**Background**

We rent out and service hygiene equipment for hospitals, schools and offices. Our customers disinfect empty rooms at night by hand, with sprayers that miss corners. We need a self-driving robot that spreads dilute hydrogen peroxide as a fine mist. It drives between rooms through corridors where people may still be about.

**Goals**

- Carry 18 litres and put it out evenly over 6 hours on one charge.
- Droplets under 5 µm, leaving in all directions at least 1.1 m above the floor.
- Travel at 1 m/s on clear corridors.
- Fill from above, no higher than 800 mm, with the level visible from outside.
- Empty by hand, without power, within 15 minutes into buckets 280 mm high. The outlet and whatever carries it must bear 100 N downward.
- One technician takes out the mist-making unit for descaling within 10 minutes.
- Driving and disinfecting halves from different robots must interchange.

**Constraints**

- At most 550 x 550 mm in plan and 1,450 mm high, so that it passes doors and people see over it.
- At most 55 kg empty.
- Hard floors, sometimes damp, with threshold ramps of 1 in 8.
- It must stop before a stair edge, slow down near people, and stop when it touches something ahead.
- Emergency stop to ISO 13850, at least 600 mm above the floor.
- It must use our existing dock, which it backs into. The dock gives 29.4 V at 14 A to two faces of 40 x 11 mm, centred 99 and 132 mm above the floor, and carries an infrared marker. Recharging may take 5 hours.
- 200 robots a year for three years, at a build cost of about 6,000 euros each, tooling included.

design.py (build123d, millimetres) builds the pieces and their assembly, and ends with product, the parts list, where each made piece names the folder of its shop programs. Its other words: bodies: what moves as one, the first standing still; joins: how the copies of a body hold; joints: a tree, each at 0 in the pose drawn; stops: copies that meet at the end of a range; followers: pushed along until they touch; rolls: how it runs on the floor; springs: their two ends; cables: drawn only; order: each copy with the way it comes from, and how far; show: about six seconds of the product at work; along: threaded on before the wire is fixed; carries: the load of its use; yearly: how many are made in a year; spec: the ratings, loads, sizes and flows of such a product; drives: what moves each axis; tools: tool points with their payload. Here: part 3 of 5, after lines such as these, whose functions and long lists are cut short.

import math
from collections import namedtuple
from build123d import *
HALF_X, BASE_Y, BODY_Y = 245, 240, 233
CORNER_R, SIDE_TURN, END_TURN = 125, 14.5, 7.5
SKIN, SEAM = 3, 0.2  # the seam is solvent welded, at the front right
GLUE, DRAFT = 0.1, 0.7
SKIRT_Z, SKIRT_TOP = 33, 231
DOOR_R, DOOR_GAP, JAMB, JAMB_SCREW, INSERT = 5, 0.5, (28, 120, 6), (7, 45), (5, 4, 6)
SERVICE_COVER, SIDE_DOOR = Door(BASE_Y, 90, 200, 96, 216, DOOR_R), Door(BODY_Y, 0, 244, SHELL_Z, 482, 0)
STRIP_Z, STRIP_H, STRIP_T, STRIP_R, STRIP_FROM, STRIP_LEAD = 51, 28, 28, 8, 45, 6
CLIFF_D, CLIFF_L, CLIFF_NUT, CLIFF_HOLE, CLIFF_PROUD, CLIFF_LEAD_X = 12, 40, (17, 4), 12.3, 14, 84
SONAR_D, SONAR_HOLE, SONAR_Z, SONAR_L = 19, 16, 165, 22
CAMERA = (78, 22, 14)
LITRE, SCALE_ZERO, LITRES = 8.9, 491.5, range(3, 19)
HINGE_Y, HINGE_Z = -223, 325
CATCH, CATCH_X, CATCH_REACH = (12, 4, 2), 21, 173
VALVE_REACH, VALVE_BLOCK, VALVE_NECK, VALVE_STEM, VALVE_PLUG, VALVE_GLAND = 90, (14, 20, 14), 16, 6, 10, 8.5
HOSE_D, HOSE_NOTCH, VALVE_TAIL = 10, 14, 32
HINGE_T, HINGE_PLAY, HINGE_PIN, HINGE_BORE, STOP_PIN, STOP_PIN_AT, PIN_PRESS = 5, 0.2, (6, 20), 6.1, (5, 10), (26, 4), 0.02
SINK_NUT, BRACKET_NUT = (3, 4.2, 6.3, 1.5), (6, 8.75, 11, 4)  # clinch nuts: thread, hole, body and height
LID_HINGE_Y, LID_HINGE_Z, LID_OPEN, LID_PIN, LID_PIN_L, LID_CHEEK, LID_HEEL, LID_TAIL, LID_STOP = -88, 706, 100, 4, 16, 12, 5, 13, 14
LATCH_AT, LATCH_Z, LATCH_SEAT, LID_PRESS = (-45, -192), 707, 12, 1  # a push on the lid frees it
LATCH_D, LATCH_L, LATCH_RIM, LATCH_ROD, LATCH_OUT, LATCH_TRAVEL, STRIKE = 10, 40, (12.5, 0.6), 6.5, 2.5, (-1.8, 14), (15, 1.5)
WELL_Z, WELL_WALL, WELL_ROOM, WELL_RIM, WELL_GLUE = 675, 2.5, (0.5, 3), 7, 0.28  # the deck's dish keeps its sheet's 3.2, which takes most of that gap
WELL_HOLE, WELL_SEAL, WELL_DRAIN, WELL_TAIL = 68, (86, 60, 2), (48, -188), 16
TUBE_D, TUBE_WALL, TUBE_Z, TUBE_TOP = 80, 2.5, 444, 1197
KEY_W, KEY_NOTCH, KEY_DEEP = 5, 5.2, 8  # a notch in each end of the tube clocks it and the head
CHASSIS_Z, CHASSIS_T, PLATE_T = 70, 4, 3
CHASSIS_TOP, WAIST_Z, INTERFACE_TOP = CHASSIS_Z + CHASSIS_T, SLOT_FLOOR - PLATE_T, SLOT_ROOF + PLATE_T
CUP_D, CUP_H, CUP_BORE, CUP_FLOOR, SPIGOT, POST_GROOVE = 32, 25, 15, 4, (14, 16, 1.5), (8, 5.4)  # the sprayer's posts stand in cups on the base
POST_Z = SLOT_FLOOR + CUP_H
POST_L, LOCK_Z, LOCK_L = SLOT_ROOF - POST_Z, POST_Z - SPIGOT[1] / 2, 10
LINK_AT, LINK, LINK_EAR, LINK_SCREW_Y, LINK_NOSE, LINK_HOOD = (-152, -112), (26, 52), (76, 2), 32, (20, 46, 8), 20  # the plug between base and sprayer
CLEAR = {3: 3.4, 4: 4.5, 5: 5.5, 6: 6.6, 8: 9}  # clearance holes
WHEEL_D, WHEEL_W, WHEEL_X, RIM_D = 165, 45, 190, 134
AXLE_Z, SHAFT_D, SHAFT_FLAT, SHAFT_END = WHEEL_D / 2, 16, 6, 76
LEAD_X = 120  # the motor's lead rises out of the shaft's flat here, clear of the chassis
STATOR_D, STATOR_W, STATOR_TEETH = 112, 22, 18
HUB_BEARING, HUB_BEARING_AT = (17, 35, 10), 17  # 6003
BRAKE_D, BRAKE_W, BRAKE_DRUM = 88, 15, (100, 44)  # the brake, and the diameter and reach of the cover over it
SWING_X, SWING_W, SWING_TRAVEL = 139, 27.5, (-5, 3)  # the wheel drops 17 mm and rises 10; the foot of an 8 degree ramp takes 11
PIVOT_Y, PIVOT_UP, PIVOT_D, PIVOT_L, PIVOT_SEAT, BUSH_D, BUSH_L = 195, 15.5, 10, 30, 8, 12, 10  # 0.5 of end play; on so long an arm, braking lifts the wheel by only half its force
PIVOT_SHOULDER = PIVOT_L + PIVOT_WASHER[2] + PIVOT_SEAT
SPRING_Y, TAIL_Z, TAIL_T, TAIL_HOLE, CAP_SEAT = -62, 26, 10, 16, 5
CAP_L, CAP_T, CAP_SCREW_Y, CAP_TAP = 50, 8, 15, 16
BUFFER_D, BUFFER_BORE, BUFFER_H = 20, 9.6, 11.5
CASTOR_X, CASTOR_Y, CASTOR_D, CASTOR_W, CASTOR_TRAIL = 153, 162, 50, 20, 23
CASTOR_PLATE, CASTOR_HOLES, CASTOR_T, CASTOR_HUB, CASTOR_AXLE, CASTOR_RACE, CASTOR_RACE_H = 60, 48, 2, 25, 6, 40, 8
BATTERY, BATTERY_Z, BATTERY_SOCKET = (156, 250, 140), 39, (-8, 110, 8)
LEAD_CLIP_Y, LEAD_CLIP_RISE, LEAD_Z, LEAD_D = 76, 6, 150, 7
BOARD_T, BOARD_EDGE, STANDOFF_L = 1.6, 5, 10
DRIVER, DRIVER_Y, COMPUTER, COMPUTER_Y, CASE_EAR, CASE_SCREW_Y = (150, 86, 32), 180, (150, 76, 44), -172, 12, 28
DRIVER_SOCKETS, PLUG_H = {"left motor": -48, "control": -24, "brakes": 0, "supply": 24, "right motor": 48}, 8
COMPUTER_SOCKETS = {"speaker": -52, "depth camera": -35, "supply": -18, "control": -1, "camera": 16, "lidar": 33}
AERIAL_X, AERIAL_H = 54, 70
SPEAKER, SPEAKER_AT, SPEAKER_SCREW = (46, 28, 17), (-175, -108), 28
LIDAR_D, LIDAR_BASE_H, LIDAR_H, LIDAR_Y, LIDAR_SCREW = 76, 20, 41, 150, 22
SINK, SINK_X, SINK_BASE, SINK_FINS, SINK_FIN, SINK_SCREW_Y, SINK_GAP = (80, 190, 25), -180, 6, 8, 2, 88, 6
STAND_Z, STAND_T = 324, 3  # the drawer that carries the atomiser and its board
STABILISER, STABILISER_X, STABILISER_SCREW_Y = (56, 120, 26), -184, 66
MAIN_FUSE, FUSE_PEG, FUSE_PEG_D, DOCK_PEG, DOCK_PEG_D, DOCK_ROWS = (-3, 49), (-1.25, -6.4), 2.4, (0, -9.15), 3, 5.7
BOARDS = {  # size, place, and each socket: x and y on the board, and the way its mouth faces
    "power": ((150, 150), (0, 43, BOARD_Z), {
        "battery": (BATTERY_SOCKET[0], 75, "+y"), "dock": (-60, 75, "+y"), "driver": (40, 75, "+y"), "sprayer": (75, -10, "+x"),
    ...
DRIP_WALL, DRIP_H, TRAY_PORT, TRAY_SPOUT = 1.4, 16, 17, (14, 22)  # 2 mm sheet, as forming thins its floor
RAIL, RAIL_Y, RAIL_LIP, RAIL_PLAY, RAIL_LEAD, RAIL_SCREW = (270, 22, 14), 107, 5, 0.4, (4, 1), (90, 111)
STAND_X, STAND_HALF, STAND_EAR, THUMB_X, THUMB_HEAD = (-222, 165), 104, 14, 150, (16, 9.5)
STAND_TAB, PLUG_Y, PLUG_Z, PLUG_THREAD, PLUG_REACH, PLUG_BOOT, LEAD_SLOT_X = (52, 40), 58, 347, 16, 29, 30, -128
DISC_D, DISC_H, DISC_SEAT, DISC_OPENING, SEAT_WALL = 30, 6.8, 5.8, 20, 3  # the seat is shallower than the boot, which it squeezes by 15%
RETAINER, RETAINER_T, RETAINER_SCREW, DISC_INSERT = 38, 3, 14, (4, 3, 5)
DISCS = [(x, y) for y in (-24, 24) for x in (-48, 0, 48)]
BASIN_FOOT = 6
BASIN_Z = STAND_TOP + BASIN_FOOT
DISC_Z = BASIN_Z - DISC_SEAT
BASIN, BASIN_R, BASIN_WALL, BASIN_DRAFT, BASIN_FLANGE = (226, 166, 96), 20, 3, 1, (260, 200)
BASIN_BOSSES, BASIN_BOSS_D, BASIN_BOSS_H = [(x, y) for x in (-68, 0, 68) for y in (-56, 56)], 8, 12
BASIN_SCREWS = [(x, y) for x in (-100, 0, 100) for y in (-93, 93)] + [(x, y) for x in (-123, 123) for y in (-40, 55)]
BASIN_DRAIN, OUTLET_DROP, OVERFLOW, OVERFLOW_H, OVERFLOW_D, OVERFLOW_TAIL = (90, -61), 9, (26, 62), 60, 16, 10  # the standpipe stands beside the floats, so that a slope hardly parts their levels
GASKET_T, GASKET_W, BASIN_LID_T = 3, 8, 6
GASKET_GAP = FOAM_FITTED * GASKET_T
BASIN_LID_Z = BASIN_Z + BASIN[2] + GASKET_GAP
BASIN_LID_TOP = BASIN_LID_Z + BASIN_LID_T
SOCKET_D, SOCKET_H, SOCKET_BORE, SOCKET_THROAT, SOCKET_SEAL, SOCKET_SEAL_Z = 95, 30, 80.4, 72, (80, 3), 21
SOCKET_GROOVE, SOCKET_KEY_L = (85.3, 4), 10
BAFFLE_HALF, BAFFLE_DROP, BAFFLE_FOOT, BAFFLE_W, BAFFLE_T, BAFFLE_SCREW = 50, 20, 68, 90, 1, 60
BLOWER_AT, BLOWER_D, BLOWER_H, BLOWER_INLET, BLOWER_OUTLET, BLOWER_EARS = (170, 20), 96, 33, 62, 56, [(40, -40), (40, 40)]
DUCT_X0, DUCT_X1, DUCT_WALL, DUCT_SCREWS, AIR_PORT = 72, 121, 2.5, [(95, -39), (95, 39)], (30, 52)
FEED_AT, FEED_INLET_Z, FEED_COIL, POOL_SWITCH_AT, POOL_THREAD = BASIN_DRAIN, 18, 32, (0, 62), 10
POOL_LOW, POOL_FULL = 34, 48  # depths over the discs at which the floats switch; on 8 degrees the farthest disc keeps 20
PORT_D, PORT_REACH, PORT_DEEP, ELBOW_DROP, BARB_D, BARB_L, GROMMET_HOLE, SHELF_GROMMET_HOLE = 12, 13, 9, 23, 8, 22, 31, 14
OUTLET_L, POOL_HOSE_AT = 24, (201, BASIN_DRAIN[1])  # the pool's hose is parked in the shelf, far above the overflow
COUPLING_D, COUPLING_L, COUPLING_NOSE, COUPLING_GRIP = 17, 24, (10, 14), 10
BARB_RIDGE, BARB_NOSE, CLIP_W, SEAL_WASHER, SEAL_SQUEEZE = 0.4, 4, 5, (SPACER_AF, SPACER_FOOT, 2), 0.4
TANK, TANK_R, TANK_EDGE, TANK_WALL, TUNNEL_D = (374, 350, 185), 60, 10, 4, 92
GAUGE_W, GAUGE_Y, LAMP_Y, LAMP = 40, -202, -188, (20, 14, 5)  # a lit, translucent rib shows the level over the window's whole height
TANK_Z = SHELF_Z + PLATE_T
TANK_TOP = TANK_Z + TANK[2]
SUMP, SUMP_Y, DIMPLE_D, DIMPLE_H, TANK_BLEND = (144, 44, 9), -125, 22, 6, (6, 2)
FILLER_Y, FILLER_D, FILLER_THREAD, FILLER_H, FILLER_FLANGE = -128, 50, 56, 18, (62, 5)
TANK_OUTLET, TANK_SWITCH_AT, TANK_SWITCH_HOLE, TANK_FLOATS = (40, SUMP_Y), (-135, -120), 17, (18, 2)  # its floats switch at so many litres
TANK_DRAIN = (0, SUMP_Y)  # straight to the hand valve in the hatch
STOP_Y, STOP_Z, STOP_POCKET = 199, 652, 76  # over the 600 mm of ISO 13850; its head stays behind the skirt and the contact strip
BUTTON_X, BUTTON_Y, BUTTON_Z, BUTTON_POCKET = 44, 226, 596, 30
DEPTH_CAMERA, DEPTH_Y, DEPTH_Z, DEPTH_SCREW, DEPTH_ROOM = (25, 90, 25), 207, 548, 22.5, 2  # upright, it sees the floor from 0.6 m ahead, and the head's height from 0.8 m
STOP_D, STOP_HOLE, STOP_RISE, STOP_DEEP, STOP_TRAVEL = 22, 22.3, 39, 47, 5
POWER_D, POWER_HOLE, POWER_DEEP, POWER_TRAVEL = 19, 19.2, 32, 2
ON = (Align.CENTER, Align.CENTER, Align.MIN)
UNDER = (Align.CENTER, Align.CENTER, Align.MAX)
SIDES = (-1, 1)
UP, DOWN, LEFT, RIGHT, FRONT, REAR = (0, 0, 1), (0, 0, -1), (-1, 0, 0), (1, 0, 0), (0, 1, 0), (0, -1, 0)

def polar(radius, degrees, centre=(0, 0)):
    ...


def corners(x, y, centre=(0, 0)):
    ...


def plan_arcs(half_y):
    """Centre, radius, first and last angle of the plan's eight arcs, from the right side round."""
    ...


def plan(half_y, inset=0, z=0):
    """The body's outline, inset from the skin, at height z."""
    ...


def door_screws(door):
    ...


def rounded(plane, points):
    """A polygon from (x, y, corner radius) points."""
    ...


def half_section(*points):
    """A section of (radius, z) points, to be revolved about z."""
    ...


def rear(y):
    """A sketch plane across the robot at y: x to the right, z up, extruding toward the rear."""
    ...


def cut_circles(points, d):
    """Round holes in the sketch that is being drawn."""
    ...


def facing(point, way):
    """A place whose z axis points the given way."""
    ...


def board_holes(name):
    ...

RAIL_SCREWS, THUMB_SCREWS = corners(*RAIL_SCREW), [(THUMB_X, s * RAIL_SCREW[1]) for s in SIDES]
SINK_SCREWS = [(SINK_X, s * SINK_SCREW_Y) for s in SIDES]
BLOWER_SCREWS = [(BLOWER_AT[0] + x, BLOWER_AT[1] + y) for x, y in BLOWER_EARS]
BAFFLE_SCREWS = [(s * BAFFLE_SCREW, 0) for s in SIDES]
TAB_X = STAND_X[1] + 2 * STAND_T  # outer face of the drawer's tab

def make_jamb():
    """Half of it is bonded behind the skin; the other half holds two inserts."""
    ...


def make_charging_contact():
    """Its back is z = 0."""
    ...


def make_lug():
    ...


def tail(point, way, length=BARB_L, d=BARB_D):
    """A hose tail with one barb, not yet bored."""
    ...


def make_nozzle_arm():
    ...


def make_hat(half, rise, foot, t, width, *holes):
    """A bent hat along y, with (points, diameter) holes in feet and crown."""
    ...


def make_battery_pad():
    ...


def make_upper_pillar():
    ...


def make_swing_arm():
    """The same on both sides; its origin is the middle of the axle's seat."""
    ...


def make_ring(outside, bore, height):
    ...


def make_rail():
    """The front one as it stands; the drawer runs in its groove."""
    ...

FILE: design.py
def make_basin_stand():
    """The drawer: it carries basin and mist board, and is open under the discs' retainers. Its ears stop on the rails' ends."""
    (left, right), half, ear, t = STAND_X, STAND_HALF, RAIL[0] / 2 + 0.3, STAND_T
    with BuildPart() as stand:
        with BuildSketch():
            side = [(left, half, 8), (ear, half, 0), (ear, half + STAND_EAR, 2), (right, half + STAND_EAR, 6)]
            add(rounded(Plane.XY, [(x, -y, r) for x, y, r in side] + side[::-1]))
            with Locations((right, BASIN_DRAIN[1])):
                SlotOverall(2 * (right - BASIN_DRAIN[0] + 12), 24, mode=Mode.SUBTRACT)
            with Locations((LEAD_SLOT_X, 0)):
                SlotOverall(120, 10, rotation=90, mode=Mode.SUBTRACT)
            RectangleRounded(*[2 * v + RETAINER + 3 for v in DISCS[-1]], 6, mode=Mode.SUBTRACT)
            for points, d in ((BASIN_BOSSES, 4), ([OVERFLOW], OVERFLOW_D + 6), (THUMB_SCREWS, CLEAR[4]), (SINK_SCREWS, SINK_NUT[1])):
                cut_circles(points, d)
        extrude(amount=t)
        tab = rounded(rear(PLUG_Y), [(right, 0, 0), (TAB_X, 0, 2 * t), (TAB_X, STAND_TAB[1], 0), (TAB_X - t, STAND_TAB[1], 0), (TAB_X - t, t, t), (right, t, 0)])
        extrude(tab, amount=STAND_TAB[0] / 2, both=True)
        with Locations(facing((TAB_X, PLUG_Y, PLUG_Z - STAND_Z), RIGHT)):
            Hole(PLUG_THREAD / 2 + 0.15, t)
    return stand.part


def basin_outside():
    """The basin with its flange, disc seats, bosses and overflow tail, before it is hollowed."""
    (length, width, height), seat = BASIN, DISC_D / 2 + 0.4
    with BuildPart() as block:
        with BuildSketch(Plane.XY.offset(height - BASIN_WALL)):
            RectangleRounded(length, width, BASIN_R)
        extrude(amount=BASIN_WALL - height, taper=BASIN_DRAFT)
        fillet(block.edges().group_by(Axis.Z)[0], 2 * BASIN_WALL)
        with BuildSketch(Plane.XY.offset(height)):
            RectangleRounded(*BASIN_FLANGE, BASIN_R)
        extrude(amount=-BASIN_WALL, taper=BASIN_DRAFT)
        with Locations(*[(x, y, -DISC_SEAT) for x, y in DISCS]):  # each seat is a stiff ring with four bosses, on which its retainer stops
            Cone(seat + SEAT_WALL, seat + SEAT_WALL + 0.1, DISC_SEAT, align=ON)
            with GridLocations(2 * RETAINER_SCREW, 2 * RETAINER_SCREW, 2, 2):
                Cone(BASIN_BOSS_D / 2, BASIN_BOSS_D / 2 + 0.1, DISC_SEAT, align=ON)
                Cylinder(DISC_INSERT[0] / 2, DISC_INSERT[2] + 1, align=ON, mode=Mode.SUBTRACT)
            Cone(seat + 0.1, seat, DISC_SEAT, align=ON, mode=Mode.SUBTRACT)
        with BuildSketch():
            with Locations(*BASIN_BOSSES):
                Circle(BASIN_BOSS_D / 2)
        extrude(amount=-BASIN_FOOT, taper=BASIN_DRAFT)
        with Locations(*[(x, y, -BASIN_FOOT) for x, y in BASIN_BOSSES]):
            Cone(1.4, 1.25, BASIN_BOSS_H, align=ON, mode=Mode.SUBTRACT)
        with Locations((*OVERFLOW, -OVERFLOW_TAIL)):
            Cone(OVERFLOW_D / 2 - 0.2, OVERFLOW_D / 2, OVERFLOW_TAIL, align=ON)
            Cone(OVERFLOW_D / 2 - 1.5, OVERFLOW_D / 2 - 2, (OVERFLOW_H + OVERFLOW_TAIL) / 2, align=ON, mode=Mode.SUBTRACT)
        with Locations(*[(x, y, height) for x, y in BASIN_SCREWS]):  # the lid is screwed down on these, which sets the gasket's squeeze
            Cone(BASIN_BOSS_D / 2, BASIN_BOSS_D / 2 - 0.2, GASKET_GAP, align=ON)
    return block.part


def basin_inside():
    """What the core forms: the room, less bosses and standpipe, and the holes through the floor."""
    length, width, height = BASIN
    with BuildPart() as room:
        with BuildSketch(Plane.XY.offset(height)):
            RectangleRounded(length - 2 * BASIN_WALL, width - 2 * BASIN_WALL, BASIN_R - BASIN_WALL)
        extrude(amount=BASIN_WALL - height, taper=BASIN_DRAFT)
        fillet(room.edges().group_by(Axis.Z)[0], BASIN_WALL)
        with Locations(*[(x, y, BASIN_WALL) for x, y in BASIN_BOSSES]):
            Cone(BASIN_BOSS_D / 2, BASIN_BOSS_D / 2 - 0.2, BASIN_BOSS_H - BASIN_FOOT - 0.5, align=ON, mode=Mode.SUBTRACT)
        with Locations((*OVERFLOW, BASIN_WALL)):
            Cone(OVERFLOW_D / 2 + 1, OVERFLOW_D / 2 + 0.3, OVERFLOW_H - BASIN_WALL, align=ON, mode=Mode.SUBTRACT)
        with Locations((*OVERFLOW, OVERFLOW_H)):
            Cone(OVERFLOW_D / 2 - 2, OVERFLOW_D / 2 - 1.5, (OVERFLOW_H + OVERFLOW_TAIL) / 2, align=UNDER)
        for points, d in ((DISCS, DISC_OPENING), ([BASIN_DRAIN], PORT_D)):
            with Locations(*points):
                Cylinder(d / 2, BASIN_WALL, align=ON)
    return room.part


def make_basin():
    with BuildPart() as basin:
        add(basin_outside())
        add(basin_inside(), mode=Mode.SUBTRACT)
        with Locations(*[(x, y, BASIN[2] + GASKET_GAP) for x, y in BASIN_SCREWS]):
            Hole(CLEAR[4] / 2, BASIN_WALL + GASKET_GAP)
    return basin.part


def make_disc_retainer():
    with BuildPart() as retainer:
        with BuildSketch():
            RectangleRounded(RETAINER, RETAINER, 5)
            cut_circles([(0, 0)], DISC_OPENING - 4)
            cut_circles(corners(RETAINER_SCREW, RETAINER_SCREW), CLEAR[3])
        extrude(amount=RETAINER_T)
    return retainer.part


def make_basin_gasket():
    """Closed-cell polyethylene foam, inside the ring of screws."""
    with BuildPart() as gasket:
        with BuildSketch():
            for inset, mode in ((BASIN_WALL - GASKET_W, Mode.ADD), (BASIN_WALL, Mode.SUBTRACT)):
                RectangleRounded(BASIN[0] - 2 * inset, BASIN[1] - 2 * inset, BASIN_R - inset, mode=mode)
        extrude(amount=GASKET_T)
    return gasket.part


def make_basin_lid():
    with BuildPart() as lid:
        with BuildSketch():
            RectangleRounded(*BASIN_FLANGE, BASIN_R)
            with Locations(BLOWER_AT):  # shelf for the blower
                RectangleRounded(BLOWER_D + 10, BLOWER_D + 10, 12)
                Circle(BLOWER_INLET / 2, mode=Mode.SUBTRACT)
            with Locations((DUCT_X0 + DUCT_WALL + AIR_PORT[0] / 2 + 1, 0)):
                RectangleRounded(*AIR_PORT, 4, mode=Mode.SUBTRACT)
            cut_circles([(0, 0)], TUBE_D + 0.2)
            cut_circles([FEED_AT], PORT_D + 0.3)
            cut_circles([POOL_SWITCH_AT], POOL_THREAD + 0.3)
            cut_circles(BASIN_SCREWS + BLOWER_SCREWS + DUCT_SCREWS + BAFFLE_SCREWS, CLEAR[4])
        extrude(amount=BASIN_LID_T)
    return lid.part


def make_baffle():
    """Hangs under the mist outlet: it stops the fountains and turns the blower's air down to the pool."""
    return make_hat(BAFFLE_HALF, -BAFFLE_DROP, BAFFLE_FOOT, BAFFLE_T, BAFFLE_W, (BAFFLE_SCREWS, CLEAR[4]), ([(0, 0)], 6))

def make_tube_socket():
    bore, seat, (groove, groove_w) = SOCKET_BORE / 2, TUBE_Z - BASIN_LID_TOP, SOCKET_GROOVE
    low, high = SOCKET_SEAL_Z - groove_w / 2, SOCKET_SEAL_Z + groove_w / 2
    with BuildPart() as socket:
        revolve(half_section((SOCKET_THROAT / 2, -BASIN_LID_T), (SOCKET_THROAT / 2, seat), (bore, seat), (bore, low), (groove / 2, low), (groove / 2, high), (bore, high),
                             (bore, SOCKET_H - 2), (bore + 1, SOCKET_H), (SOCKET_D / 2, SOCKET_H), (SOCKET_D / 2, 0), (TUBE_D / 2, 0), (TUBE_D / 2, -BASIN_LID_T)))
        with Locations(facing((0, SOCKET_D / 2, seat + KEY_DEEP / 2), FRONT)):
            Hole(KEY_W / 2, SOCKET_KEY_L)
    return socket.part


def make_air_duct():
    """Turns the blower's air down through the basin's lid."""
    half, top = BLOWER_OUTLET / 2 + 0.2, BLOWER_H + 0.2
    with BuildPart() as duct:
        hood = rounded(Plane.XZ, [(DUCT_X0, 0, 0), (DUCT_X1, 0, 0), (DUCT_X1, top + DUCT_WALL, 0), (DUCT_X0, top + DUCT_WALL, 28)])
        extrude(hood, amount=half + DUCT_WALL, both=True)
        with BuildSketch():
            with Locations((DUCT_SCREWS[0][0], 0)):
                SlotCenterToCenter(2 * DUCT_SCREWS[1][1], 14, rotation=90)
            cut_circles(DUCT_SCREWS, CLEAR[4])
        extrude(amount=BASIN_WALL)
        room = rounded(Plane.XZ, [(DUCT_X0 + DUCT_WALL, -1, 0), (DUCT_X1 + 1, -1, 0), (DUCT_X1 + 1, top, 0), (DUCT_X0 + DUCT_WALL, top, 28 - DUCT_WALL)])
        extrude(room, amount=half, both=True, mode=Mode.SUBTRACT)
    return duct.part


def sink_section():
    """Corners of the heat sink's extrusion: the base on top, the fins standing on the plate."""
    width, _, height = SINK
    pitch = (width - SINK_FIN) / (SINK_FINS - 1)
    fins = [(k * pitch - width / 2 + dx, z) for k in range(SINK_FINS) for dx, z in ((0, height - SINK_BASE), (0, 0), (SINK_FIN, 0), (SINK_FIN, height - SINK_BASE))]
    return [(-width / 2, height), *fins[1:-1], (width / 2, height)]


def make_heat_sink():
    with BuildPart() as sink:
        with BuildSketch(Plane.XZ):
            Polygon(*sink_section(), align=None)
        extrude(amount=SINK[1] / 2, both=True)
        with Locations(*[(0, s * SINK_SCREW_Y, SINK[2]) for s in SIDES]):
            Hole(CLEAR[3] / 2, SINK_BASE)
        with Locations(*[(x, y, SINK[2]) for x, y in board_holes("mist")]):  # M3
            Hole(1.5, SINK_BASE)
    return sink.part


def make_board(name):
    with BuildPart() as board:
        with BuildSketch():
            Rectangle(*BOARDS[name][0])
            cut_circles(board_holes(name), 3.2)
        extrude(amount=BOARD_T)
    return board.part


def make_power_board():
    with BuildPart() as board:
        add(make_board("power"))
        with Locations(Pos(MAIN_FUSE) * Pos(FUSE_PEG)):  # locates the main fuse's holder
            Hole(FUSE_PEG_D / 2)
        with Locations(Pos(BOARDS["power"][2]["dock"][:2]) * Pos(DOCK_PEG)):  # and the dock's socket
            Hole(DOCK_PEG_D / 2)
    return board.part


def make_control_board():
    return make_board("control")


def make_mist_board():
    return make_board("mist")



def make_hub_stator():
    """The shaft points inboard along z; its flat looks up, along y. The brake sits on its outboard end."""
    seat, shoulder, brake = HUB_BEARING[0] / 2, WHEEL_X - SWING_X - SWING_W / 2, BRAKE_DRUM[1] - 3
    outer = HUB_BEARING_AT + HUB_BEARING[2] / 2
    inner = outer - HUB_BEARING[2]
    with BuildPart() as stator:
        with BuildSketch():
            Circle(STATOR_D / 2)
            with PolarLocations(STATOR_D / 2 - 8, STATOR_TEETH):
                Rectangle(18, 6, mode=Mode.SUBTRACT)
        extrude(amount=STATOR_W / 2, both=True)
        revolve(half_section((0, -brake), (BRAKE_D / 2, -brake), (BRAKE_D / 2, BRAKE_W - brake), (seat, BRAKE_W - brake),
                             (seat, -inner), (11, -inner), (11, inner), (seat, inner), (seat, outer), (10, outer), (10, shoulder),
                             (SHAFT_D / 2, shoulder), (SHAFT_D / 2, SHAFT_END - 0.5), (SHAFT_D / 2 - 0.5, SHAFT_END), (0, SHAFT_END)))
        with Locations((0, SHAFT_D / 2 + SHAFT_FLAT, shoulder)):
            Box(SHAFT_D, SHAFT_D, SHAFT_END, align=ON, mode=Mode.SUBTRACT)
        with Locations(facing((0, SHAFT_FLAT, WHEEL_X - LEAD_X), FRONT)):
            Hole(LEAD_D / 2 + 0.3, SHAFT_FLAT)
    return stator.part


def make_hub_rotor():
    rim, side, race, room = RIM_D / 2, WHEEL_W / 2, HUB_BEARING[1] / 2, STATOR_W / 2
    inner, drum, reach = HUB_BEARING_AT - HUB_BEARING[2] / 2, BRAKE_DRUM[0] / 2, BRAKE_DRUM[1]
    outer = inner + HUB_BEARING[2]
    with BuildPart() as rotor:
        revolve(half_section((0, -reach), (drum, -reach, 4), (drum, 4 - side), (rim - 10, 4 - side), (rim - 8, -side), (rim, -side), (rim, side), (rim - 8, side),
                             (rim - 10, side - 4), (28, side - 4), (24, outer + 3), (10.3, outer + 3), (10.3, outer + 0.5), (race, outer + 0.5), (race, inner), (22, inner),
                             (24, side - 7), (rim - 7, side - 7), (rim - 7, room), (STATOR_D / 2 + 0.7, room), (STATOR_D / 2 + 0.7, -room), (rim - 7, -room),
                             (rim - 7, 7 - side), (24, 7 - side), (22, -inner), (race, -inner), (race, -outer - 3.7), (drum - 3, -outer - 3.7), (drum - 3, 2 - reach), (0, 2 - reach)))
    return rotor.part


def make_tyre():
    with BuildPart() as tyre:
        revolve(half_section((RIM_D / 2, -WHEEL_W / 2), (WHEEL_D / 2, -WHEEL_W / 2, 10), (WHEEL_D / 2, WHEEL_W / 2, 10), (RIM_D / 2, WHEEL_W / 2)))
    return tyre.part


def make_castor_plate():
    floor = 2 * CASTOR_T + CASTOR_RACE_H
    with BuildPart() as plate:
        Box(CASTOR_PLATE, CASTOR_PLATE, CASTOR_T, align=UNDER)
        fillet(plate.edges().filter_by(Axis.Z), 2.5 * CASTOR_T)
        with GridLocations(CASTOR_HOLES, CASTOR_HOLES, 2, 2):
            Hole(3.1)
        with Locations((0, 0, -CASTOR_T)):  # upper ball race
            Cone(0.36 * CASTOR_RACE, 0.46 * CASTOR_RACE, 0.45 * CASTOR_RACE_H, rotation=(180, 0, 0), align=ON)
        with Locations((0, 0, -floor / 2 - 0.2)):  # king pin, riveted under the fork
            Cylinder(CASTOR_AXLE / 2 + 1, floor + 0.4 - CASTOR_T)
        with Locations((0, 0, -floor - 0.2)):
            Cone(0.8 * CASTOR_AXLE + 1, 0.6 * CASTOR_AXLE, 0.3 * CASTOR_AXLE, rotation=(180, 0, 0), align=ON)
        Cylinder(0.8 * CASTOR_AXLE, CASTOR_T, mode=Mode.SUBTRACT)
    return plate.part


def make_castor_fork():
    """The wheel trails toward -x."""
    top, axle = -CASTOR_T - CASTOR_RACE_H, CASTOR_D / 2 - CHASSIS_Z
    with BuildPart() as fork:
        with BuildSketch(Plane.YZ):  # bent sheet: a crown and two legs
            with Locations((0, top - CHASSIS_Z)):
                RectangleRounded(CASTOR_HUB + 2 * CASTOR_T, 2 * CHASSIS_Z, 2.5 * CASTOR_T)
                RectangleRounded(CASTOR_HUB, 2 * CHASSIS_Z - 2 * CASTOR_T, 1.5 * CASTOR_T, mode=Mode.SUBTRACT)
        extrude(amount=2 * CASTOR_D, both=True)
        with BuildSketch(Plane.XZ):
            with Locations((-CASTOR_TRAIL, axle)):
                Circle(1.3 * CASTOR_AXLE)
            with Locations((0, top - CASTOR_RACE_H / 2)):
                Rectangle(CASTOR_RACE, CASTOR_RACE_H)
            make_hull()
        extrude(amount=CASTOR_D, both=True, mode=Mode.INTERSECT)
        with Locations((0, 0, top)):  # lower ball race
            Cone(CASTOR_RACE / 2, 0.46 * CASTOR_RACE, CASTOR_RACE_H / 2, align=ON)
            Cylinder(CASTOR_AXLE / 2 + 1.1, 3 * CASTOR_RACE_H, mode=Mode.SUBTRACT)
        with Locations(facing((-CASTOR_TRAIL, 0, axle), FRONT)):
            Cylinder(CASTOR_AXLE / 2, CASTOR_HUB + 2 * CASTOR_T + 1.6 * CASTOR_AXLE)
        for s in SIDES:  # the axle's head and nut
            with BuildSketch(Plane((-CASTOR_TRAIL, s * (CASTOR_HUB / 2 + CASTOR_T), axle), RIGHT, (0, s, 0))):
                RegularPolygon(0.8 * CASTOR_AXLE, 6, major_radius=False)
            extrude(amount=0.65 * CASTOR_AXLE)
    return fork.part


def make_castor_wheel():
    axle = facing((-CASTOR_TRAIL, 0, CASTOR_D / 2 - CHASSIS_Z), FRONT)
    with BuildPart() as wheel:
        with Locations(axle):
            Cylinder(CASTOR_D / 2, CASTOR_W)
        fillet(wheel.edges().filter_by(GeomType.CIRCLE), 0.16 * CASTOR_W)
        with Locations(*[axle * Pos(0, 0, s * CASTOR_W / 2) for s in SIDES]):  # the rim lies in from the tread
            Cylinder(0.38 * CASTOR_D, 0.06 * CASTOR_W, mode=Mode.SUBTRACT)
            Cylinder(0.33 * CASTOR_D, 0.6 * CASTOR_W, mode=Mode.SUBTRACT)
        with Locations(axle):
            Cylinder(0.9 * CASTOR_AXLE + 2, CASTOR_HUB - 0.4)
            Cylinder(CASTOR_AXLE / 2 + 0.1, 2 * CASTOR_HUB, mode=Mode.SUBTRACT)
    return wheel.part


def make_bush():
    """Flanged plain bush 10 x 12 x 10; z = 0 is the face under its flange."""
    with BuildPart() as bush:
        revolve(half_section((PIVOT_D / 2 + 0.03, 1), (9, 1), (9, 0), (BUSH_D / 2, 0), (BUSH_D / 2, 1 - BUSH_L), (PIVOT_D / 2 + 0.03, 1 - BUSH_L)))
    return bush.part


def make_shoulder_screw():
    """ISO 7379, 10 x 40, M8; z = 0 is the end of its shoulder, which is ground to f9."""
    r, length = PIVOT_D / 2 - 0.015, PIVOT_SHOULDER
    head = length + 7
    with BuildPart() as screw:
        revolve(half_section((0, head), (7.4, head), (8, head - 0.6), (8, length), (r - 0.3, length), (r - 0.3, length - 2), (r, length - 2), (r, 0.3), (r - 0.3, 0),
                             (3.125, 0), (3.125, -2.8), (4, -2.8), (4, -12.25), (3.25, -13), (0, -13)))
        with BuildSketch(Plane.XY.offset(head)):
            RegularPolygon(2.5, 6, major_radius=False)
        extrude(amount=-4.2, mode=Mode.SUBTRACT)
    return screw.part



def make_battery():
    with BuildPart() as battery:
        Box(*BATTERY, align=ON)
        fillet(battery.edges(), 4)
        with Locations((BATTERY_SOCKET[0], BATTERY[1] / 2, BATTERY_SOCKET[1])):  # sunk XT60 socket: the pack goes in and out without a lead
            Box(16, 2 * BATTERY_SOCKET[2], 9, mode=Mode.SUBTRACT)
    return battery.part


def make_case(size, sockets):
    """A finned electronics case on two ears, with its row of sockets on top."""
    length, width, height = size
    with BuildPart() as case:
        with BuildSketch():
            RectangleRounded(length, width, 3)
            cut_circles(corners((length - CASE_EAR) / 2, CASE_SCREW_Y), CLEAR[4])
        extrude(amount=2)
        with BuildSketch():
            RectangleRounded(length - 2 * CASE_EAR, width, 3)
        extrude(amount=height)
        with Locations((0, width / 4, height)):
            with GridLocations(9, 0, 12, 1):
                Box(5, width / 2, 6, align=UNDER, mode=Mode.SUBTRACT)
        with Locations(*[(x, -width / 4, height) for x in sockets.values()]):
            Box(15, 10, PLUG_H, align=ON)
    return case.part


def make_computer():
    with BuildPart() as computer:
        add(make_case(COMPUTER, COMPUTER_SOCKETS))
        with Locations((AERIAL_X, -COMPUTER[1] / 3, COMPUTER[2])):
            Cone(5, 3.5, AERIAL_H, align=ON)
    return computer.part


def make_speaker():
    with BuildPart() as speaker:
        with BuildSketch():
            SlotCenterToCenter(2 * SPEAKER_SCREW, 10)
            cut_circles([(s * SPEAKER_SCREW, 0) for s in SIDES], CLEAR[4])
        extrude(amount=2)
        with BuildSketch():
            RectangleRounded(*SPEAKER[:2], 4)
        extrude(amount=SPEAKER[2])
        with BuildSketch():
            SlotOverall(SPEAKER[0] - 8, SPEAKER[1] - 6)
        extrude(amount=2, mode=Mode.SUBTRACT)
    return speaker.part


def make_lidar_base():
    with BuildPart() as base:
        revolve(half_section((0, 0), (LIDAR_D / 2, 0), (LIDAR_D / 2, LIDAR_BASE_H, 2), (6, LIDAR_BASE_H), (6, LIDAR_BASE_H + 10), (0, LIDAR_BASE_H + 10)))
        with Locations(*corners(LIDAR_SCREW, LIDAR_SCREW)):
            Cylinder(1.5, 6, align=ON, mode=Mode.SUBTRACT)
    return base.part


def make_lidar_rotor():
    low = LIDAR_BASE_H + 0.3
    with BuildPart() as rotor:
        revolve(half_section((6.05, low), (LIDAR_D / 2 - 2, low), (LIDAR_D / 2 - 4, LIDAR_H, 3), (0, LIDAR_H), (0, low + 10), (6.05, low + 10)))
        with Locations(*[facing((s * 11, LIDAR_D / 2, low + 10), FRONT) for s in SIDES]):  # laser and receiver
            Hole(5, 10)
    return rotor.part


def make_sonar():
    """Pushed in from outside until its barb is through; z = 0 is the skirt's face."""
    hole = SONAR_HOLE / 2
    with BuildPart() as sonar:
        revolve(half_section((0, 0), (SONAR_D / 2 - 2, 0), (SONAR_D / 2 - 1.5, 1), (SONAR_D / 2, 1, 0.6), (SONAR_D / 2, 0), (hole + 0.3, 0), (hole + 0.3, -SKIN - 0.3),
                             (hole + 0.8, -SKIN - 0.3), (hole - 0.3, -SKIN - 4), (hole - 0.3, -SONAR_L), (0, -SONAR_L)))
    return sonar.part


def make_cliff_sensor():
    """It looks down from z = 0."""
    with BuildPart() as sensor:
        revolve(half_section((0, 0.5), (CLIFF_D / 2 - 1.5, 0.5), (CLIFF_D / 2 - 1.5, 0), (CLIFF_D / 2, 0, 0.5), (CLIFF_D / 2, CLIFF_L - 6), (3, CLIFF_L), (0, CLIFF_L)))
    return sensor.part


def make_contact_strip():
    """As it is stuck round the skirt, with its gap at the rear for the dock."""
    corner = plan_arcs(BASE_Y)[5][0]
    end = polar(2 * CORNER_R, 180 + STRIP_FROM, corner)
    with BuildPart() as strip:
        extrude(plan(BASE_Y, -STRIP_T, STRIP_Z), amount=STRIP_H / 2, both=True)
        fillet([e for group in (0, -1) for e in strip.edges().group_by(Axis.Z)[group]], STRIP_R)
        extrude(plan(BASE_Y, -GLUE / 2, STRIP_Z), amount=STRIP_H, both=True, mode=Mode.SUBTRACT)
        with BuildSketch():
            Polygon(corner, end, (-end[0], end[1]), (-corner[0], corner[1]), align=None)
        extrude(amount=SKIRT_TOP, mode=Mode.SUBTRACT)
    return strip.part


def make_depth_camera():
    """Its back is z = 0."""
    width, height, depth = DEPTH_CAMERA
    with BuildPart() as camera:
        with BuildSketch():
            SlotOverall(height, width, rotation=90)
        extrude(amount=depth)
        fillet(camera.edges().group_by(Axis.Z)[-1], 1.5)
        with Locations(*[(0, y, depth) for y in (-32, -17, 12, 33)]):  # three lenses and the projector
            Hole(4.5, 1)
        with Locations(*[(0, s * DEPTH_SCREW) for s in SIDES]):
            Cylinder(1.5, 5, align=ON, mode=Mode.SUBTRACT)
    return camera.part


def make_stabiliser():
    """A potted, finned case on two ears, with a lead at each end."""
    width, length, height = STABILISER
    with BuildPart() as case:
        with BuildSketch():
            RectangleRounded(width / 3, 2 * STABILISER_SCREW_Y + 12, 4)
            cut_circles([(0, s * STABILISER_SCREW_Y) for s in SIDES], CLEAR[4])
        extrude(amount=2)
        with BuildSketch():
            RectangleRounded(width, length, 3)
        extrude(amount=height)
        with Locations((0, 0, height)):
            with GridLocations(7, 0, 7, 1):
                Box(4, length, 6, align=UNDER, mode=Mode.SUBTRACT)
    return case.part


def make_lamp():
    """z = 0 is its adhesive face, round the lens."""
    with BuildPart() as lamp:
        Box(*LAMP, align=UNDER)
        Cylinder(3, 1.5, align=ON)
    return lamp.part


def make_drawer_socket():
    """M12 panel socket; z = 0 bears on the tab."""
    with BuildPart() as body:
        revolve(half_section((0, -14), (PLUG_THREAD / 2, -14), (PLUG_THREAD / 2, 0), (10, 0), (10, 3), (6, 3), (6, 15), (4.5, 15), (4.5, 5), (0, 5)))
    return body.part


def make_drawer_plug():
    """Angled, with its boot along x; z = 0 is the tab's face."""
    with BuildPart() as plug:
        revolve(half_section((6, 4), (10, 4), (10, PLUG_REACH + 10, 4), (0, PLUG_REACH + 10), (0, 15), (6, 15)))
        with Locations(facing((0, 0, PLUG_REACH), RIGHT)):
            Cone(8.5, 7, PLUG_BOOT, align=ON)
    return plug.part


def link_ears():
    with BuildSketch() as ears:
        RectangleRounded(LINK[0], LINK_EAR[0], 3)
        cut_circles([(0, s * LINK_SCREW_Y) for s in SIDES], CLEAR[4])
    return ears.sketch


def make_waist_socket():
    """It stands on the waist plate; its insert floats, and its leads leave downward."""
    with BuildPart() as body:
        extrude(link_ears(), amount=LINK_EAR[1])
        with BuildSketch():
            RectangleRounded(*LINK, 3)
        extrude(amount=CUP_H - 0.5)
        with BuildSketch(Plane.XY.offset(CUP_H - 0.5)):
            RectangleRounded(LINK_NOSE[0] + 0.4, LINK_NOSE[1] + 0.4, 3.2)
        extrude(amount=-LINK_NOSE[2], mode=Mode.SUBTRACT)
    return body.part


def make_waist_plug():
    """It hangs through the interface plate, and mates once the posts have found their cups; its leads leave the ends of its hood."""
    with BuildPart() as plug:
        with BuildSketch(Plane.XY.offset(POST_Z - INTERFACE_TOP)):
            RectangleRounded(*LINK_NOSE[:2], 3)
        extrude(amount=-LINK_NOSE[2])
        chamfer(plug.edges().group_by(Axis.Z)[0], 1.5)
        with BuildSketch(Plane.XY.offset(LINK_HOOD)):
            RectangleRounded(*LINK, 3)
        extrude(amount=POST_Z - INTERFACE_TOP - LINK_HOOD)
        extrude(link_ears(), amount=LINK_EAR[1])
    return plug.part


def make_lead_clip():
    """z = 0 is its adhesive back; the lead runs along y."""
    with BuildPart() as clip:
        Box(19, 19, 1.5, align=ON)
        with Locations(facing((0, 0, LEAD_CLIP_RISE), FRONT)):
            Cylinder(LEAD_CLIP_RISE - 1, 10)
            Cylinder(LEAD_D / 2 + 0.1, 10, mode=Mode.SUBTRACT)
    return clip.part


def make_camera():
    with BuildPart() as camera:
        Box(*CAMERA)
        with Locations(*[facing((x, -CAMERA[1] / 2, 0), REAR) for x in (-25, 0, 25)]):
            Hole(4.5, 1.5)
    return camera.part


def make_ring_terminal():
    with BuildPart() as terminal:
        with BuildSketch():
            with Locations((5, 0)):
                SlotOverall(17, 7)
            Circle(1.6, mode=Mode.SUBTRACT)
        extrude(amount=0.8)
        with Locations(facing((7, 0, 2.5), RIGHT)):
            Cylinder(2.4, 9, align=ON)
    return terminal.part


def make_button_body(d, collar, collar_h, deep):
    """A panel button's body: z = 0 seats on the panel's front."""
    with BuildPart() as body:
        revolve(half_section((0, -deep), (d / 2, -deep), (d / 2, 0), (collar / 2, 0), (collar / 2, collar_h, 0.8), (0.41 * d + 0.1, collar_h),
                             (0.41 * d + 0.1, collar_h - 7), (0, collar_h - 7)))
    return body.part


def make_stop_head():
    with BuildPart() as head:
        revolve(half_section((0, 4 + STOP_TRAVEL), (0.41 * STOP_D, 4 + STOP_TRAVEL), (0.41 * STOP_D, 20), (20, 20, 1.5), (20, STOP_RISE, 9), (0, STOP_RISE)))
    return head.part


def make_stop_nut():
    """Drawn for a 2 mm panel."""
    with BuildPart() as nut:
        with BuildSketch(Plane.XY.offset(-2)):
            Circle(14.5)
            with PolarLocations(14.5, 12):
                Circle(1.45, mode=Mode.SUBTRACT)
            Circle(STOP_D / 2, mode=Mode.SUBTRACT)
        extrude(amount=-6)
    return nut.part


def make_stop_contacts():
    with BuildPart() as contacts:
        with Locations((0, 0, -13)):
            Box(29, 29, 6, align=UNDER)
            with GridLocations(10, 0, 2, 1):
                Box(9.7, 38, STOP_DEEP - 13, align=UNDER)
    return contacts.part


def make_power_button():
    with BuildPart() as button:
        revolve(half_section((0, POWER_TRAVEL - 5), (0.41 * POWER_D, POWER_TRAVEL - 5), (0.41 * POWER_D, 4, 0.8), (0, 4)))
    return button.part


# ======== Bought: wet parts

def make_disc():
    """Piezo disc in its FKM boot, at its free height."""
    with BuildPart() as disc:
        revolve(half_section((0, 2), (7, 2), (7, 0), (DISC_D / 2, 0, 1), (DISC_D / 2, DISC_H, 1), (DISC_OPENING / 2, DISC_H), (DISC_OPENING / 2 - 1, 4), (0, 4)))
    return disc.part


def make_blower_housing():
    r, outlet_y = BLOWER_D / 2, -BLOWER_AT[1]
    with BuildPart() as housing:
        with BuildSketch():
            Circle(r)
            with Locations((0, outlet_y)):
                Rectangle(r + 6, BLOWER_OUTLET, align=(Align.MAX, Align.CENTER))
        extrude(amount=BLOWER_H)
        with BuildSketch():
            for x, y in BLOWER_EARS:
                with Locations((0.9 * x, 0.9 * y)):
                    SlotCenterToCenter(0.2 * math.hypot(x, y), 10, rotation=math.degrees(math.atan2(y, x)))
            cut_circles(BLOWER_EARS, CLEAR[4])
        extrude(amount=BASIN_WALL)
        with BuildSketch(Plane.XY.offset(1.5)):
            Circle(r - 1.5)
            with Locations((-2, outlet_y)):
                Rectangle(r + 6, BLOWER_OUTLET - 3, align=(Align.MAX, Align.CENTER))
        extrude(amount=BLOWER_H - 3, mode=Mode.SUBTRACT)
        Cylinder(BLOWER_INLET / 2, 3, mode=Mode.SUBTRACT)
        with Locations((0, 0, BLOWER_H - 1)):  # the motor's stator
            Cylinder(13, 16, align=UNDER)
    return housing.part


def make_blower_impeller():
    top = BLOWER_H - 2
    with BuildPart() as impeller:
        revolve(half_section((0, 13), (15, 13, 3), (15, top - 2), (38, top - 2), (38, top), (13.1, top), (13.1, top - 15.2), (0, top - 15.2)))
        with BuildSketch(Plane.XY.offset(3)):
            with PolarLocations(33, 16):
                Rectangle(10, 1.2, rotation=25)
        extrude(amount=top - 4)
    return impeller.part


def bore(point, way, length=BARB_L, d=BARB_D):
    """Drills a tail of the part that is being built."""
    with Locations(facing(point, way)):
        Cylinder(d / 2 - 1, length, align=ON, mode=Mode.SUBTRACT)


def port(z):
    """Taps the side of the part that is being built, for a coupling."""
    with Locations(facing((PORT_REACH, 0, z), RIGHT)):
        Hole(PORT_D / 2, PORT_DEEP)
    bore((0, 0, z), RIGHT, PORT_REACH)


def make_elbow():
    """Weld-on tank elbow: z = 0 is the wall's outside, the tail points along x."""
    turn = (0, 0, -ELBOW_DROP)
    with BuildPart() as elbow:
        revolve(half_section((0, TANK_WALL), (PORT_D / 2, TANK_WALL), (PORT_D / 2, 0), (8, 0), (8, -2), (5, -2), (5, -ELBOW_DROP - 5, 2), (0, -ELBOW_DROP - 5)))
        add(tail(turn, RIGHT))
        bore(turn, RIGHT)
        bore((0, 0, -ELBOW_DROP - 3.2), UP, 2 * ELBOW_DROP)
    return elbow.part


def make_tank_outlet():
    """Weld-on hose tail, flush with the sump's floor: z = 0 is the wall's outside."""
    with BuildPart() as outlet:
        revolve(half_section((0, TANK_WALL), (PORT_D / 2, TANK_WALL), (PORT_D / 2, 0), (8, 0), (8, -2), (0, -2)))
        add(tail((0, 0, 0), DOWN, OUTLET_L))
        bore((0, 0, TANK_WALL), DOWN, 2 * OUTLET_L)
    return outlet.part


def make_basin_outlet():
    """Weld-on elbow, flush with the basin's floor: z = 0 is the floor's underside."""
    low = -OUTLET_DROP - COUPLING_D / 2 - 0.5
    with BuildPart() as outlet:
        revolve(half_section((0, BASIN_WALL), (PORT_D / 2, BASIN_WALL), (PORT_D / 2, 0), (9, 0), (9, low, 2), (0, low)))
        with Locations(facing((0, 0, -OUTLET_DROP), RIGHT)):
            Cylinder(COUPLING_D / 2, PORT_REACH, align=ON)
        port(-OUTLET_DROP)
        bore((0, 0, -OUTLET_DROP - 3.2), UP)
    return outlet.part


def make_coupling_socket():
    """z = 0 bears on the port; its thumb latch looks along y. Both halves shut when they are parted: their poppets are left out."""
    (nose_d, nose_l), r = COUPLING_NOSE, COUPLING_D / 2
    with BuildPart() as body:
        revolve(half_section((0, 1 - PORT_DEEP), (PORT_D / 2, 1 - PORT_DEEP), (PORT_D / 2, 0), (r, 0), (r, COUPLING_L, 0.5), (0, COUPLING_L)))
        with Locations((0, r, COUPLING_L - 5)):
            Box(10, 5, 8)
        with Locations((0, 0, COUPLING_L)):
            Hole(nose_d / 2, nose_l)
        bore((0, 0, -PORT_DEEP), UP, 2 * COUPLING_L)
    return body.part


def make_coupling_plug():
    """z = 0 is the socket's mouth."""
    nose_d, nose_l = COUPLING_NOSE
    with BuildPart() as plug:
        revolve(half_section((0, -nose_l), (nose_d / 2 - 0.02, -nose_l, 0.8), (nose_d / 2 - 0.02, 0), (7.5, 0), (7.5, COUPLING_GRIP, 1), (0, COUPLING_GRIP)))
        add(tail((0, 0, COUPLING_GRIP), UP))
        bore((0, 0, -nose_l), UP, 3 * BARB_L)
    return plug.part


def make_tray_drain():
    flange, (d, length) = TRAY_PORT / 2 + 2.5, TRAY_SPOUT
    with BuildPart() as drain:
        revolve(half_section((0, -length), (d / 2, -length), (d / 2, -3), (TRAY_PORT / 2, -1), (TRAY_PORT / 2, DRIP_WALL), (flange, DRIP_WALL), (flange, DRIP_WALL + 1), (0, DRIP_WALL + 1)))
        bore((0, 0, DRIP_WALL + 1), DOWN, 2 * length, d)
    return drain.part


def make_hose_clip():
    """As it is crimped on the hose; z = 0 is its edge behind the barb."""
    with BuildPart() as clip:
        with BuildSketch():
            Circle(HOSE_D / 2 + 0.5)
            with Locations((0, HOSE_D / 2 + 1)):
                Rectangle(3, 2.4)
            Circle(BARB_D / 2, mode=Mode.SUBTRACT)  # drawn with the wall of the hose that it squeezes onto the tail
        extrude(amount=-CLIP_W)
    return clip.part


def make_overflow_valve():
    """A duckbill, drawn shut, with its top at z = 0. The blower's air can't open it; a full standpipe does."""
    with BuildPart() as valve:
        Cylinder(OVERFLOW_D / 2 + 1.2, 11, align=UNDER)
        with BuildSketch(Plane.XY.offset(-11)):
            Circle(OVERFLOW_D / 2 + 1.2)
        with BuildSketch(Plane.XY.offset(-22)):
            Ellipse(OVERFLOW_D / 2 + 1.2, 1)
        loft()
        Cylinder(OVERFLOW_D / 2 - 0.5, 11, align=UNDER, mode=Mode.SUBTRACT)
    return valve.part


def make_feed_valve():
    with BuildPart() as valve:
        Box(2 * PORT_REACH, 2 * PORT_REACH, 30, align=ON)
        fillet(valve.edges().filter_by(Axis.Z), 2)
        with Locations((-PORT_REACH - FEED_COIL / 2, 0, 3)):
            Box(FEED_COIL, 22, 26, align=ON)
        Cylinder(PORT_D / 2, BASIN_LID_T + 10, align=UNDER)
        port(FEED_INLET_Z)
        bore((0, 0, FEED_INLET_Z + 3.2), DOWN, 4 * BARB_L)
    return valve.part


def make_pool_switch():
    """Two floats on one stem; z = 0 bears under the lid."""
    heights = [DISC_Z + 4 + depth - BASIN_LID_Z for depth in (POOL_FULL, POOL_LOW)]
    floats = [p for z in heights for p in ((3.5, z + 6), (10, z + 6, 2), (10, z - 6, 2), (3.5, z - 6))]
    with BuildPart() as switch:
        revolve(half_section((0, BASIN_LID_T + 8), (POOL_THREAD / 2, BASIN_LID_T + 8), (POOL_THREAD / 2, 0), (9, 0), (9, -4), (3.5, -4), *floats, (3.5, heights[1] - 10), (0, heights[1] - 10)))
    return switch.part


def make_tank_switch():
    """Two floats on one stem, for full and low; z = 0 is the tank's outside."""
    heights = [SCALE_ZERO + litres * LITRE - TANK_TOP for litres in TANK_FLOATS]
    floats = [p for z in heights for p in ((4, z + 7), (7.5, z + 7, 2), (7.5, z - 7, 2), (4, z - 7))]
    with BuildPart() as switch:
        revolve(half_section((0, 10), (6, 10), (6, 5), (11, 5), (11, 2), (4, 2), (4, -8), (7.5, -8), (7.5, -10), (4, -10), *floats, (4, heights[1] - 12), (0, heights[1] - 12)))
    return switch.part


def make_tank_bung():
    """The switch's seal, as its nut has swelled it."""
    with BuildPart() as bung:
        revolve(half_section((4, 2), (12, 2), (12, 0), (TANK_SWITCH_HOLE / 2 + 0.4, 0), (TANK_SWITCH_HOLE / 2 + 0.4, -8), (4, -8)))
    return bung.part


def make_grommet(hole, bore, plate):
    """z = 0 is the underside of the plate."""
    lip, groove = hole / 2 + 2, hole / 2 + 0.2
    with BuildPart() as grommet:
        revolve(half_section((bore / 2, -2), (groove - 1, -2), (groove + 0.8, 0), (groove, 0), (groove, plate), (lip, plate), (lip, plate + 2, 1), (bore / 2, plate + 2)))
    return grommet.part


def make_filler_neck():
    flange, step = FILLER_FLANGE[0] / 2, FILLER_FLANGE[1]
    with BuildPart() as neck:
        revolve(half_section((22, -TANK_WALL), (FILLER_D / 2, -TANK_WALL), (FILLER_D / 2, 0), (flange, 0), (flange, step, 1), (FILLER_THREAD / 2, step),
                             (FILLER_THREAD / 2, FILLER_H), (22, FILLER_H)))
    return neck.part


def make_strainer():
    with BuildPart() as strainer:
        revolve(half_section((0, -60), (18, -60), (21.7, 0), (26, 0), (26, 1), (20.7, 1), (17, -59), (0, -59)))
        with BuildSketch(Plane.XY.offset(-60)):
            with PolarLocations(10, 8):
                SlotOverall(11, 1.5)
        extrude(amount=1, mode=Mode.SUBTRACT)
    return strainer.part


def make_filler_cap():
    thread = FILLER_THREAD / 2
    with BuildPart() as cap:
        revolve(half_section((0.75, 0), (thread, 0), (thread, -12), (thread + 2.5, -12), (thread + 2.5, 3, 1), (0.75, 3)))
    return cap.part


# ======== Bought: fasteners, seals and magnets

HEADS = {"ISO4762": {3: (5.5, 3, 2.5), 4: (7, 4, 3), 5: (8.5, 5, 4), 6: (10, 6, 5), 8: (13, 8, 6)},  # diameter, height, key
         "ISO7380": {3: (5.7, 1.65, 2), 4: (7.6, 2.2, 2.5), 5: (9.5, 2.75, 3), 6: (10.5, 3.3, 4), 8: (14, 4.4, 5)},
         "TAPPING": {2.2: (4.2, 1.7, 1.4), 2.9: (5.5, 2.4, 1.8), 3.5: (6.6, 2.9, 2.2)}}


def make_screw(name):
    standard, size = name.split()
    d, length = map(float, size.lstrip("M").split("x"))
    head, height, key = HEADS[standard][d]
    crown = 0.1 * d if standard == "ISO4762" else 0.75 * height
    tip, taper = (0.1 * d, 0.8 * d) if standard == "TAPPING" else (0.39 * d, 0.12 * d)
    with BuildPart() as screw:
        revolve(half_section((0, height), (head / 2, height, crown), (head / 2, 0), (d / 2, 0), (d / 2, taper - length), (tip, -length), (0, -length)))
        with BuildSketch(Plane.XY.offset(height)):
            if standard == "TAPPING":
                Rectangle(1.5 * key, 0.35 * key)
                Rectangle(0.35 * key, 1.5 * key)
            else:
                RegularPolygon(key / 2, 6, major_radius=False)
        extrude(amount=-0.6 * height, mode=Mode.SUBTRACT)
    return screw.part


def make_nut(d, flats, height):
    with BuildPart() as nut:
        with BuildSketch():
            RegularPolygon(flats / 2, 6, major_radius=False)
            Circle(d / 2, mode=Mode.SUBTRACT)
        extrude(amount=height)
    return nut.part


def make_lock_nut(d, flats, height, overall):
    with BuildPart() as nut:
        add(make_nut(d, flats, height))
        with Locations((0, 0, height)):  # holds the nylon ring
            add(make_ring(0.94 * flats, d, overall - height))
    return nut.part


def make_spacer(d, flats, length, stud, thread):
    """Hexagon standoff, male to female."""
    with BuildPart() as spacer:
        Cylinder(0.59 * flats, length, align=ON)
        chamfer(spacer.edges().filter_by(GeomType.CIRCLE), 0.08 * flats)
        with BuildSketch():
            RegularPolygon(flats / 2, 6, major_radius=False, rotation=30)
        extrude(amount=length, mode=Mode.INTERSECT)
        revolve(half_section((0, 0), (0.39 * d, 0), (0.39 * d, -d / 4), (d / 2, -d / 4), (d / 2, 0.1 * d - stud), (0.4 * d, -stud), (0, -stud)))
        with Locations((0, 0, length)):
            Hole(d / 2, thread)
    return spacer.part


def make_clinch_nut(d, shank, body, height):
    """Its body stands on z = 0."""
    with BuildPart() as nut:
        revolve(half_section((d / 2, -0.9), (shank / 2, -0.9), (shank / 2, 0), (body / 2, 0), (body / 2, height), (d / 2, height)))
    return nut.part


def make_insert(outside, size, length):
    with BuildPart() as insert:
        Cylinder(outside / 2, length, align=UNDER)
        Hole(size / 2)
    return insert.part


def make_thumb_screw():
    """M4 x 10, with collar."""
    d, height = THUMB_HEAD
    with BuildPart() as screw:
        revolve(half_section((0, height), (d / 2, height, 0.4), (d / 2, height - 3.5, 0.4), (d / 4, height - 3.5), (d / 4, 0), (2, 0), (2, -9.6), (1.6, -10), (0, -10)))
        with Locations((0, 0, height)), PolarLocations(d / 2, 24):
            Box(0.6, 0.6, 8, rotation=(0, 0, 45), mode=Mode.SUBTRACT)
    return screw.part


def make_latch_barrel():
    """Its rim seats on z = 0."""
    with BuildPart() as barrel:
        Cylinder(LATCH_D / 2 - 0.15, LATCH_L, align=UNDER)
        chamfer(barrel.edges().sort_by(Axis.Z)[0], 0.8)
        Cylinder(LATCH_RIM[0] / 2, LATCH_RIM[1], align=ON)
        with PolarLocations(LATCH_D / 2 - 0.25, 4), Locations((0, 0, -2)):  # ribs, as the hole has squeezed them
            Box(0.55, 0.8, 0.6 * LATCH_L, align=UNDER)
        with Locations((0, 0, 2 - LATCH_L)):
            Cylinder(LATCH_ROD / 2 + 0.1, LATCH_L, align=ON, mode=Mode.SUBTRACT)
    return barrel.part

def make_latch_plunger():
    """With a magnet in its tip."""
    with BuildPart() as plunger:
        with Locations((0, 0, LATCH_OUT)):
            Cylinder(LATCH_ROD / 2, 2 * LATCH_TRAVEL[1], align=UNDER)
        chamfer(plunger.edges().sort_by(Axis.Z)[-1], 0.4)
    return plunger.part


def make_latch_strike():
    with BuildPart() as strike:
        Cylinder(STRIKE[0] / 2, STRIKE[1], align=ON)
    return strike.part


def make_pin(d, length):
    with BuildPart() as pin:
        Cylinder(d / 2, length, align=ON)
        chamfer(pin.edges().filter_by(GeomType.CIRCLE), 0.1 * d)
    return pin.part


def make_catch():
    with BuildPart() as magnet:
        Box(*CATCH, align=ON)
    return magnet.part


def make_o_ring(bore_d, cord):
    with BuildPart() as ring:
        Torus((bore_d + cord) / 2, cord / 2)
    return ring.part


# ======== Assembly

def placed(piece, points, z, turn=Rot()):
    return [Pos(p[0], p[1], z) * turn * piece for p in points]


def screws(name, points, z, way=UP):
    """Screws whose heads bear at height z, driven from that way."""
    screw = make_screw(FASTENERS[name])
    return [facing((p[0], p[1], z), way) * screw for p in points]


def on_front(x, y, z):
    """A place on the front panel: y up, z forward."""
    return Plane((x, y, z), x_dir=LEFT, z_dir=FRONT).location


FASTENERS = {  # those that go into tapped metal are set with thread locker, as is the pivot screw, but not the lock screws; the joins leave that out
    "Castor screw": "ISO4762 M6x16", "Block screw": "ISO4762 M6x16", "Cap screw": "ISO4762 M6x20", "Guide screw": "ISO4762 M6x16",
    "Tray screw": "ISO4762 M4x6", "Case screw": "ISO4762 M4x6", "Board screw": "ISO4762 M3x5", "Pillar screw": "ISO4762 M8x20",
    "Skirt screw": "ISO4762 M4x10", "Contact screw": "ISO4762 M3x10", "Lidar screw": "ISO4762 M3x8", "Floor screw": "ISO7380 M3x5",
    "Pod screw": "TAPPING 2.9x13", "Roof screw": "ISO7380 M4x12", "Shell screw": "ISO4762 M4x10", "Rail screw": "ISO4762 M4x20",
    "Sink screw": "ISO4762 M3x30", "Door screw": "ISO7380 M4x8", "Disc screw": "ISO4762 M3x8", "Lid screw": "ISO4762 M4x16",
    "Shelf screw": "ISO7380 M8x20", "Basin screw": "ISO4762 M4x20", "Flange screw": "ISO4762 M4x10", "Cover screw": "TAPPING 2.2x9.5",
    "Handle screw": "ISO4762 M3x8", "Camera screw": "ISO4762 M3x6", "Foot screw": "TAPPING 3.5x13", "Plate screw": "ISO7380 M6x12",
    "Cup screw": "ISO7380 M8x20", "Lock screw": f"ISO4762 M5x{LOCK_L}", "Leaf screw": "ISO4762 M5x8", "Bracket screw": "ISO7380 M6x12", "Cliff screw": "ISO4762 M4x6"}
FLIP = Rot(180, 0, 0)
SPRING_PLACES = [(s * SWING_X, SPRING_Y) for s in SIDES]
CAP_SCREWS = [(s * SWING_X, t * CAP_SCREW_Y) for s in SIDES for t in SIDES]
VALVE_Y = HINGE_Y - VALVE_REACH
PIVOT_Z = AXLE_Z + PIVOT_UP
SUMP_Z = TANK_Z - SUMP[2]
HOSE_Z = SUMP_Z - ELBOW_DROP
DOORS = SERVICE_COVER, SIDE_DOOR
COUPLINGS = [(FEED_AT[0] + PORT_REACH, FEED_AT[1], z) for z in (BASIN_LID_TOP + FEED_INLET_Z, BASIN_Z - OUTLET_DROP)]  # feed and drain
HOSE_TAILS = [  # fitting, root, direction and length of each tail that takes a 10 mm hose
    ("Elbow-1", (*TANK_OUTLET, HOSE_Z), RIGHT, BARB_L),
    *[(f"Coupling plug-{k}", (x + COUPLING_L + COUPLING_GRIP, y, z), RIGHT, BARB_L) for k, (x, y, z) in enumerate(COUPLINGS, 1)],
    ("Drain valve-1", (0, VALVE_Y, HINGE_Z), FRONT, VALVE_TAIL), ("Fill well-1", (*WELL_DRAIN, WELL_Z), DOWN, WELL_TAIL),
    ("Tank outlet-1", (*TANK_DRAIN, SUMP_Z), DOWN, OUTLET_L)]

if __name__ == "__main__":
    hinge, head, valve = Pos(0, HINGE_Y, HINGE_Z), Pos(0, 0, TUBE_TOP), Pos(0, VALVE_Y, HINGE_Z)
    hubs = [Plane((s * WHEEL_X, 0, AXLE_Z), x_dir=(0, -s, 0), z_dir=(-s, 0, 0)).location for s in SIDES]
    races = [hub * Pos(0, 0, t * HUB_BEARING_AT - HUB_BEARING[2] / 2) for hub in hubs for t in SIDES]
    stop, buttons = on_front(0, STOP_Y, STOP_Z), [on_front(s * BUTTON_X, BUTTON_Y, BUTTON_Z) for s in SIDES]
    drawer_tab, latch = Plane((TAB_X, PLUG_Y, PLUG_Z), x_dir=FRONT, z_dir=RIGHT).location, Pos(*LATCH_AT, LATCH_Z)
    couplings = [Plane(point, x_dir=DOWN, z_dir=RIGHT).location for point in COUPLINGS]
    door_places, insert = [place for door in DOORS for place in door_screws(door)], make_insert(*INSERT)
    stator, rotor, tyre, swing_arm, bush = make_hub_stator(), make_hub_rotor(), make_tyre(), make_swing_arm(), make_bush()
    inner_ring, outer_ring = make_ring(22.8, HUB_BEARING[0], HUB_BEARING[2]), make_ring(HUB_BEARING[1], 22.9, HUB_BEARING[2])
    lug, catch, sonar, contact, nozzle = make_lug(), make_catch(), make_sonar(), make_charging_contact(), make_nozzle_arm()
    buffer, nut, cliff_nut, jamb, rail = make_ring(BUFFER_D, BUFFER_BORE, BUFFER_H), make_lock_nut(4, 7, 3.2, 5), make_nut(CLIFF_D, *CLIFF_NUT), make_jamb(), make_rail()
    battery_pad, terminal, pivot_screw, door_screw = make_battery_pad(), make_ring_terminal(), make_shoulder_screw(), make_screw(FASTENERS["Door screw"])
    hinge_pin, lid_pin, contact_screw = make_pin(*HINGE_PIN), make_pin(LID_PIN, LID_PIN_L), make_screw(FASTENERS["Contact screw"])
    range_sensor, upper_pillar, hose_clip, lead_clip = make_cliff_sensor(), make_upper_pillar(), make_hose_clip(), make_lead_clip()
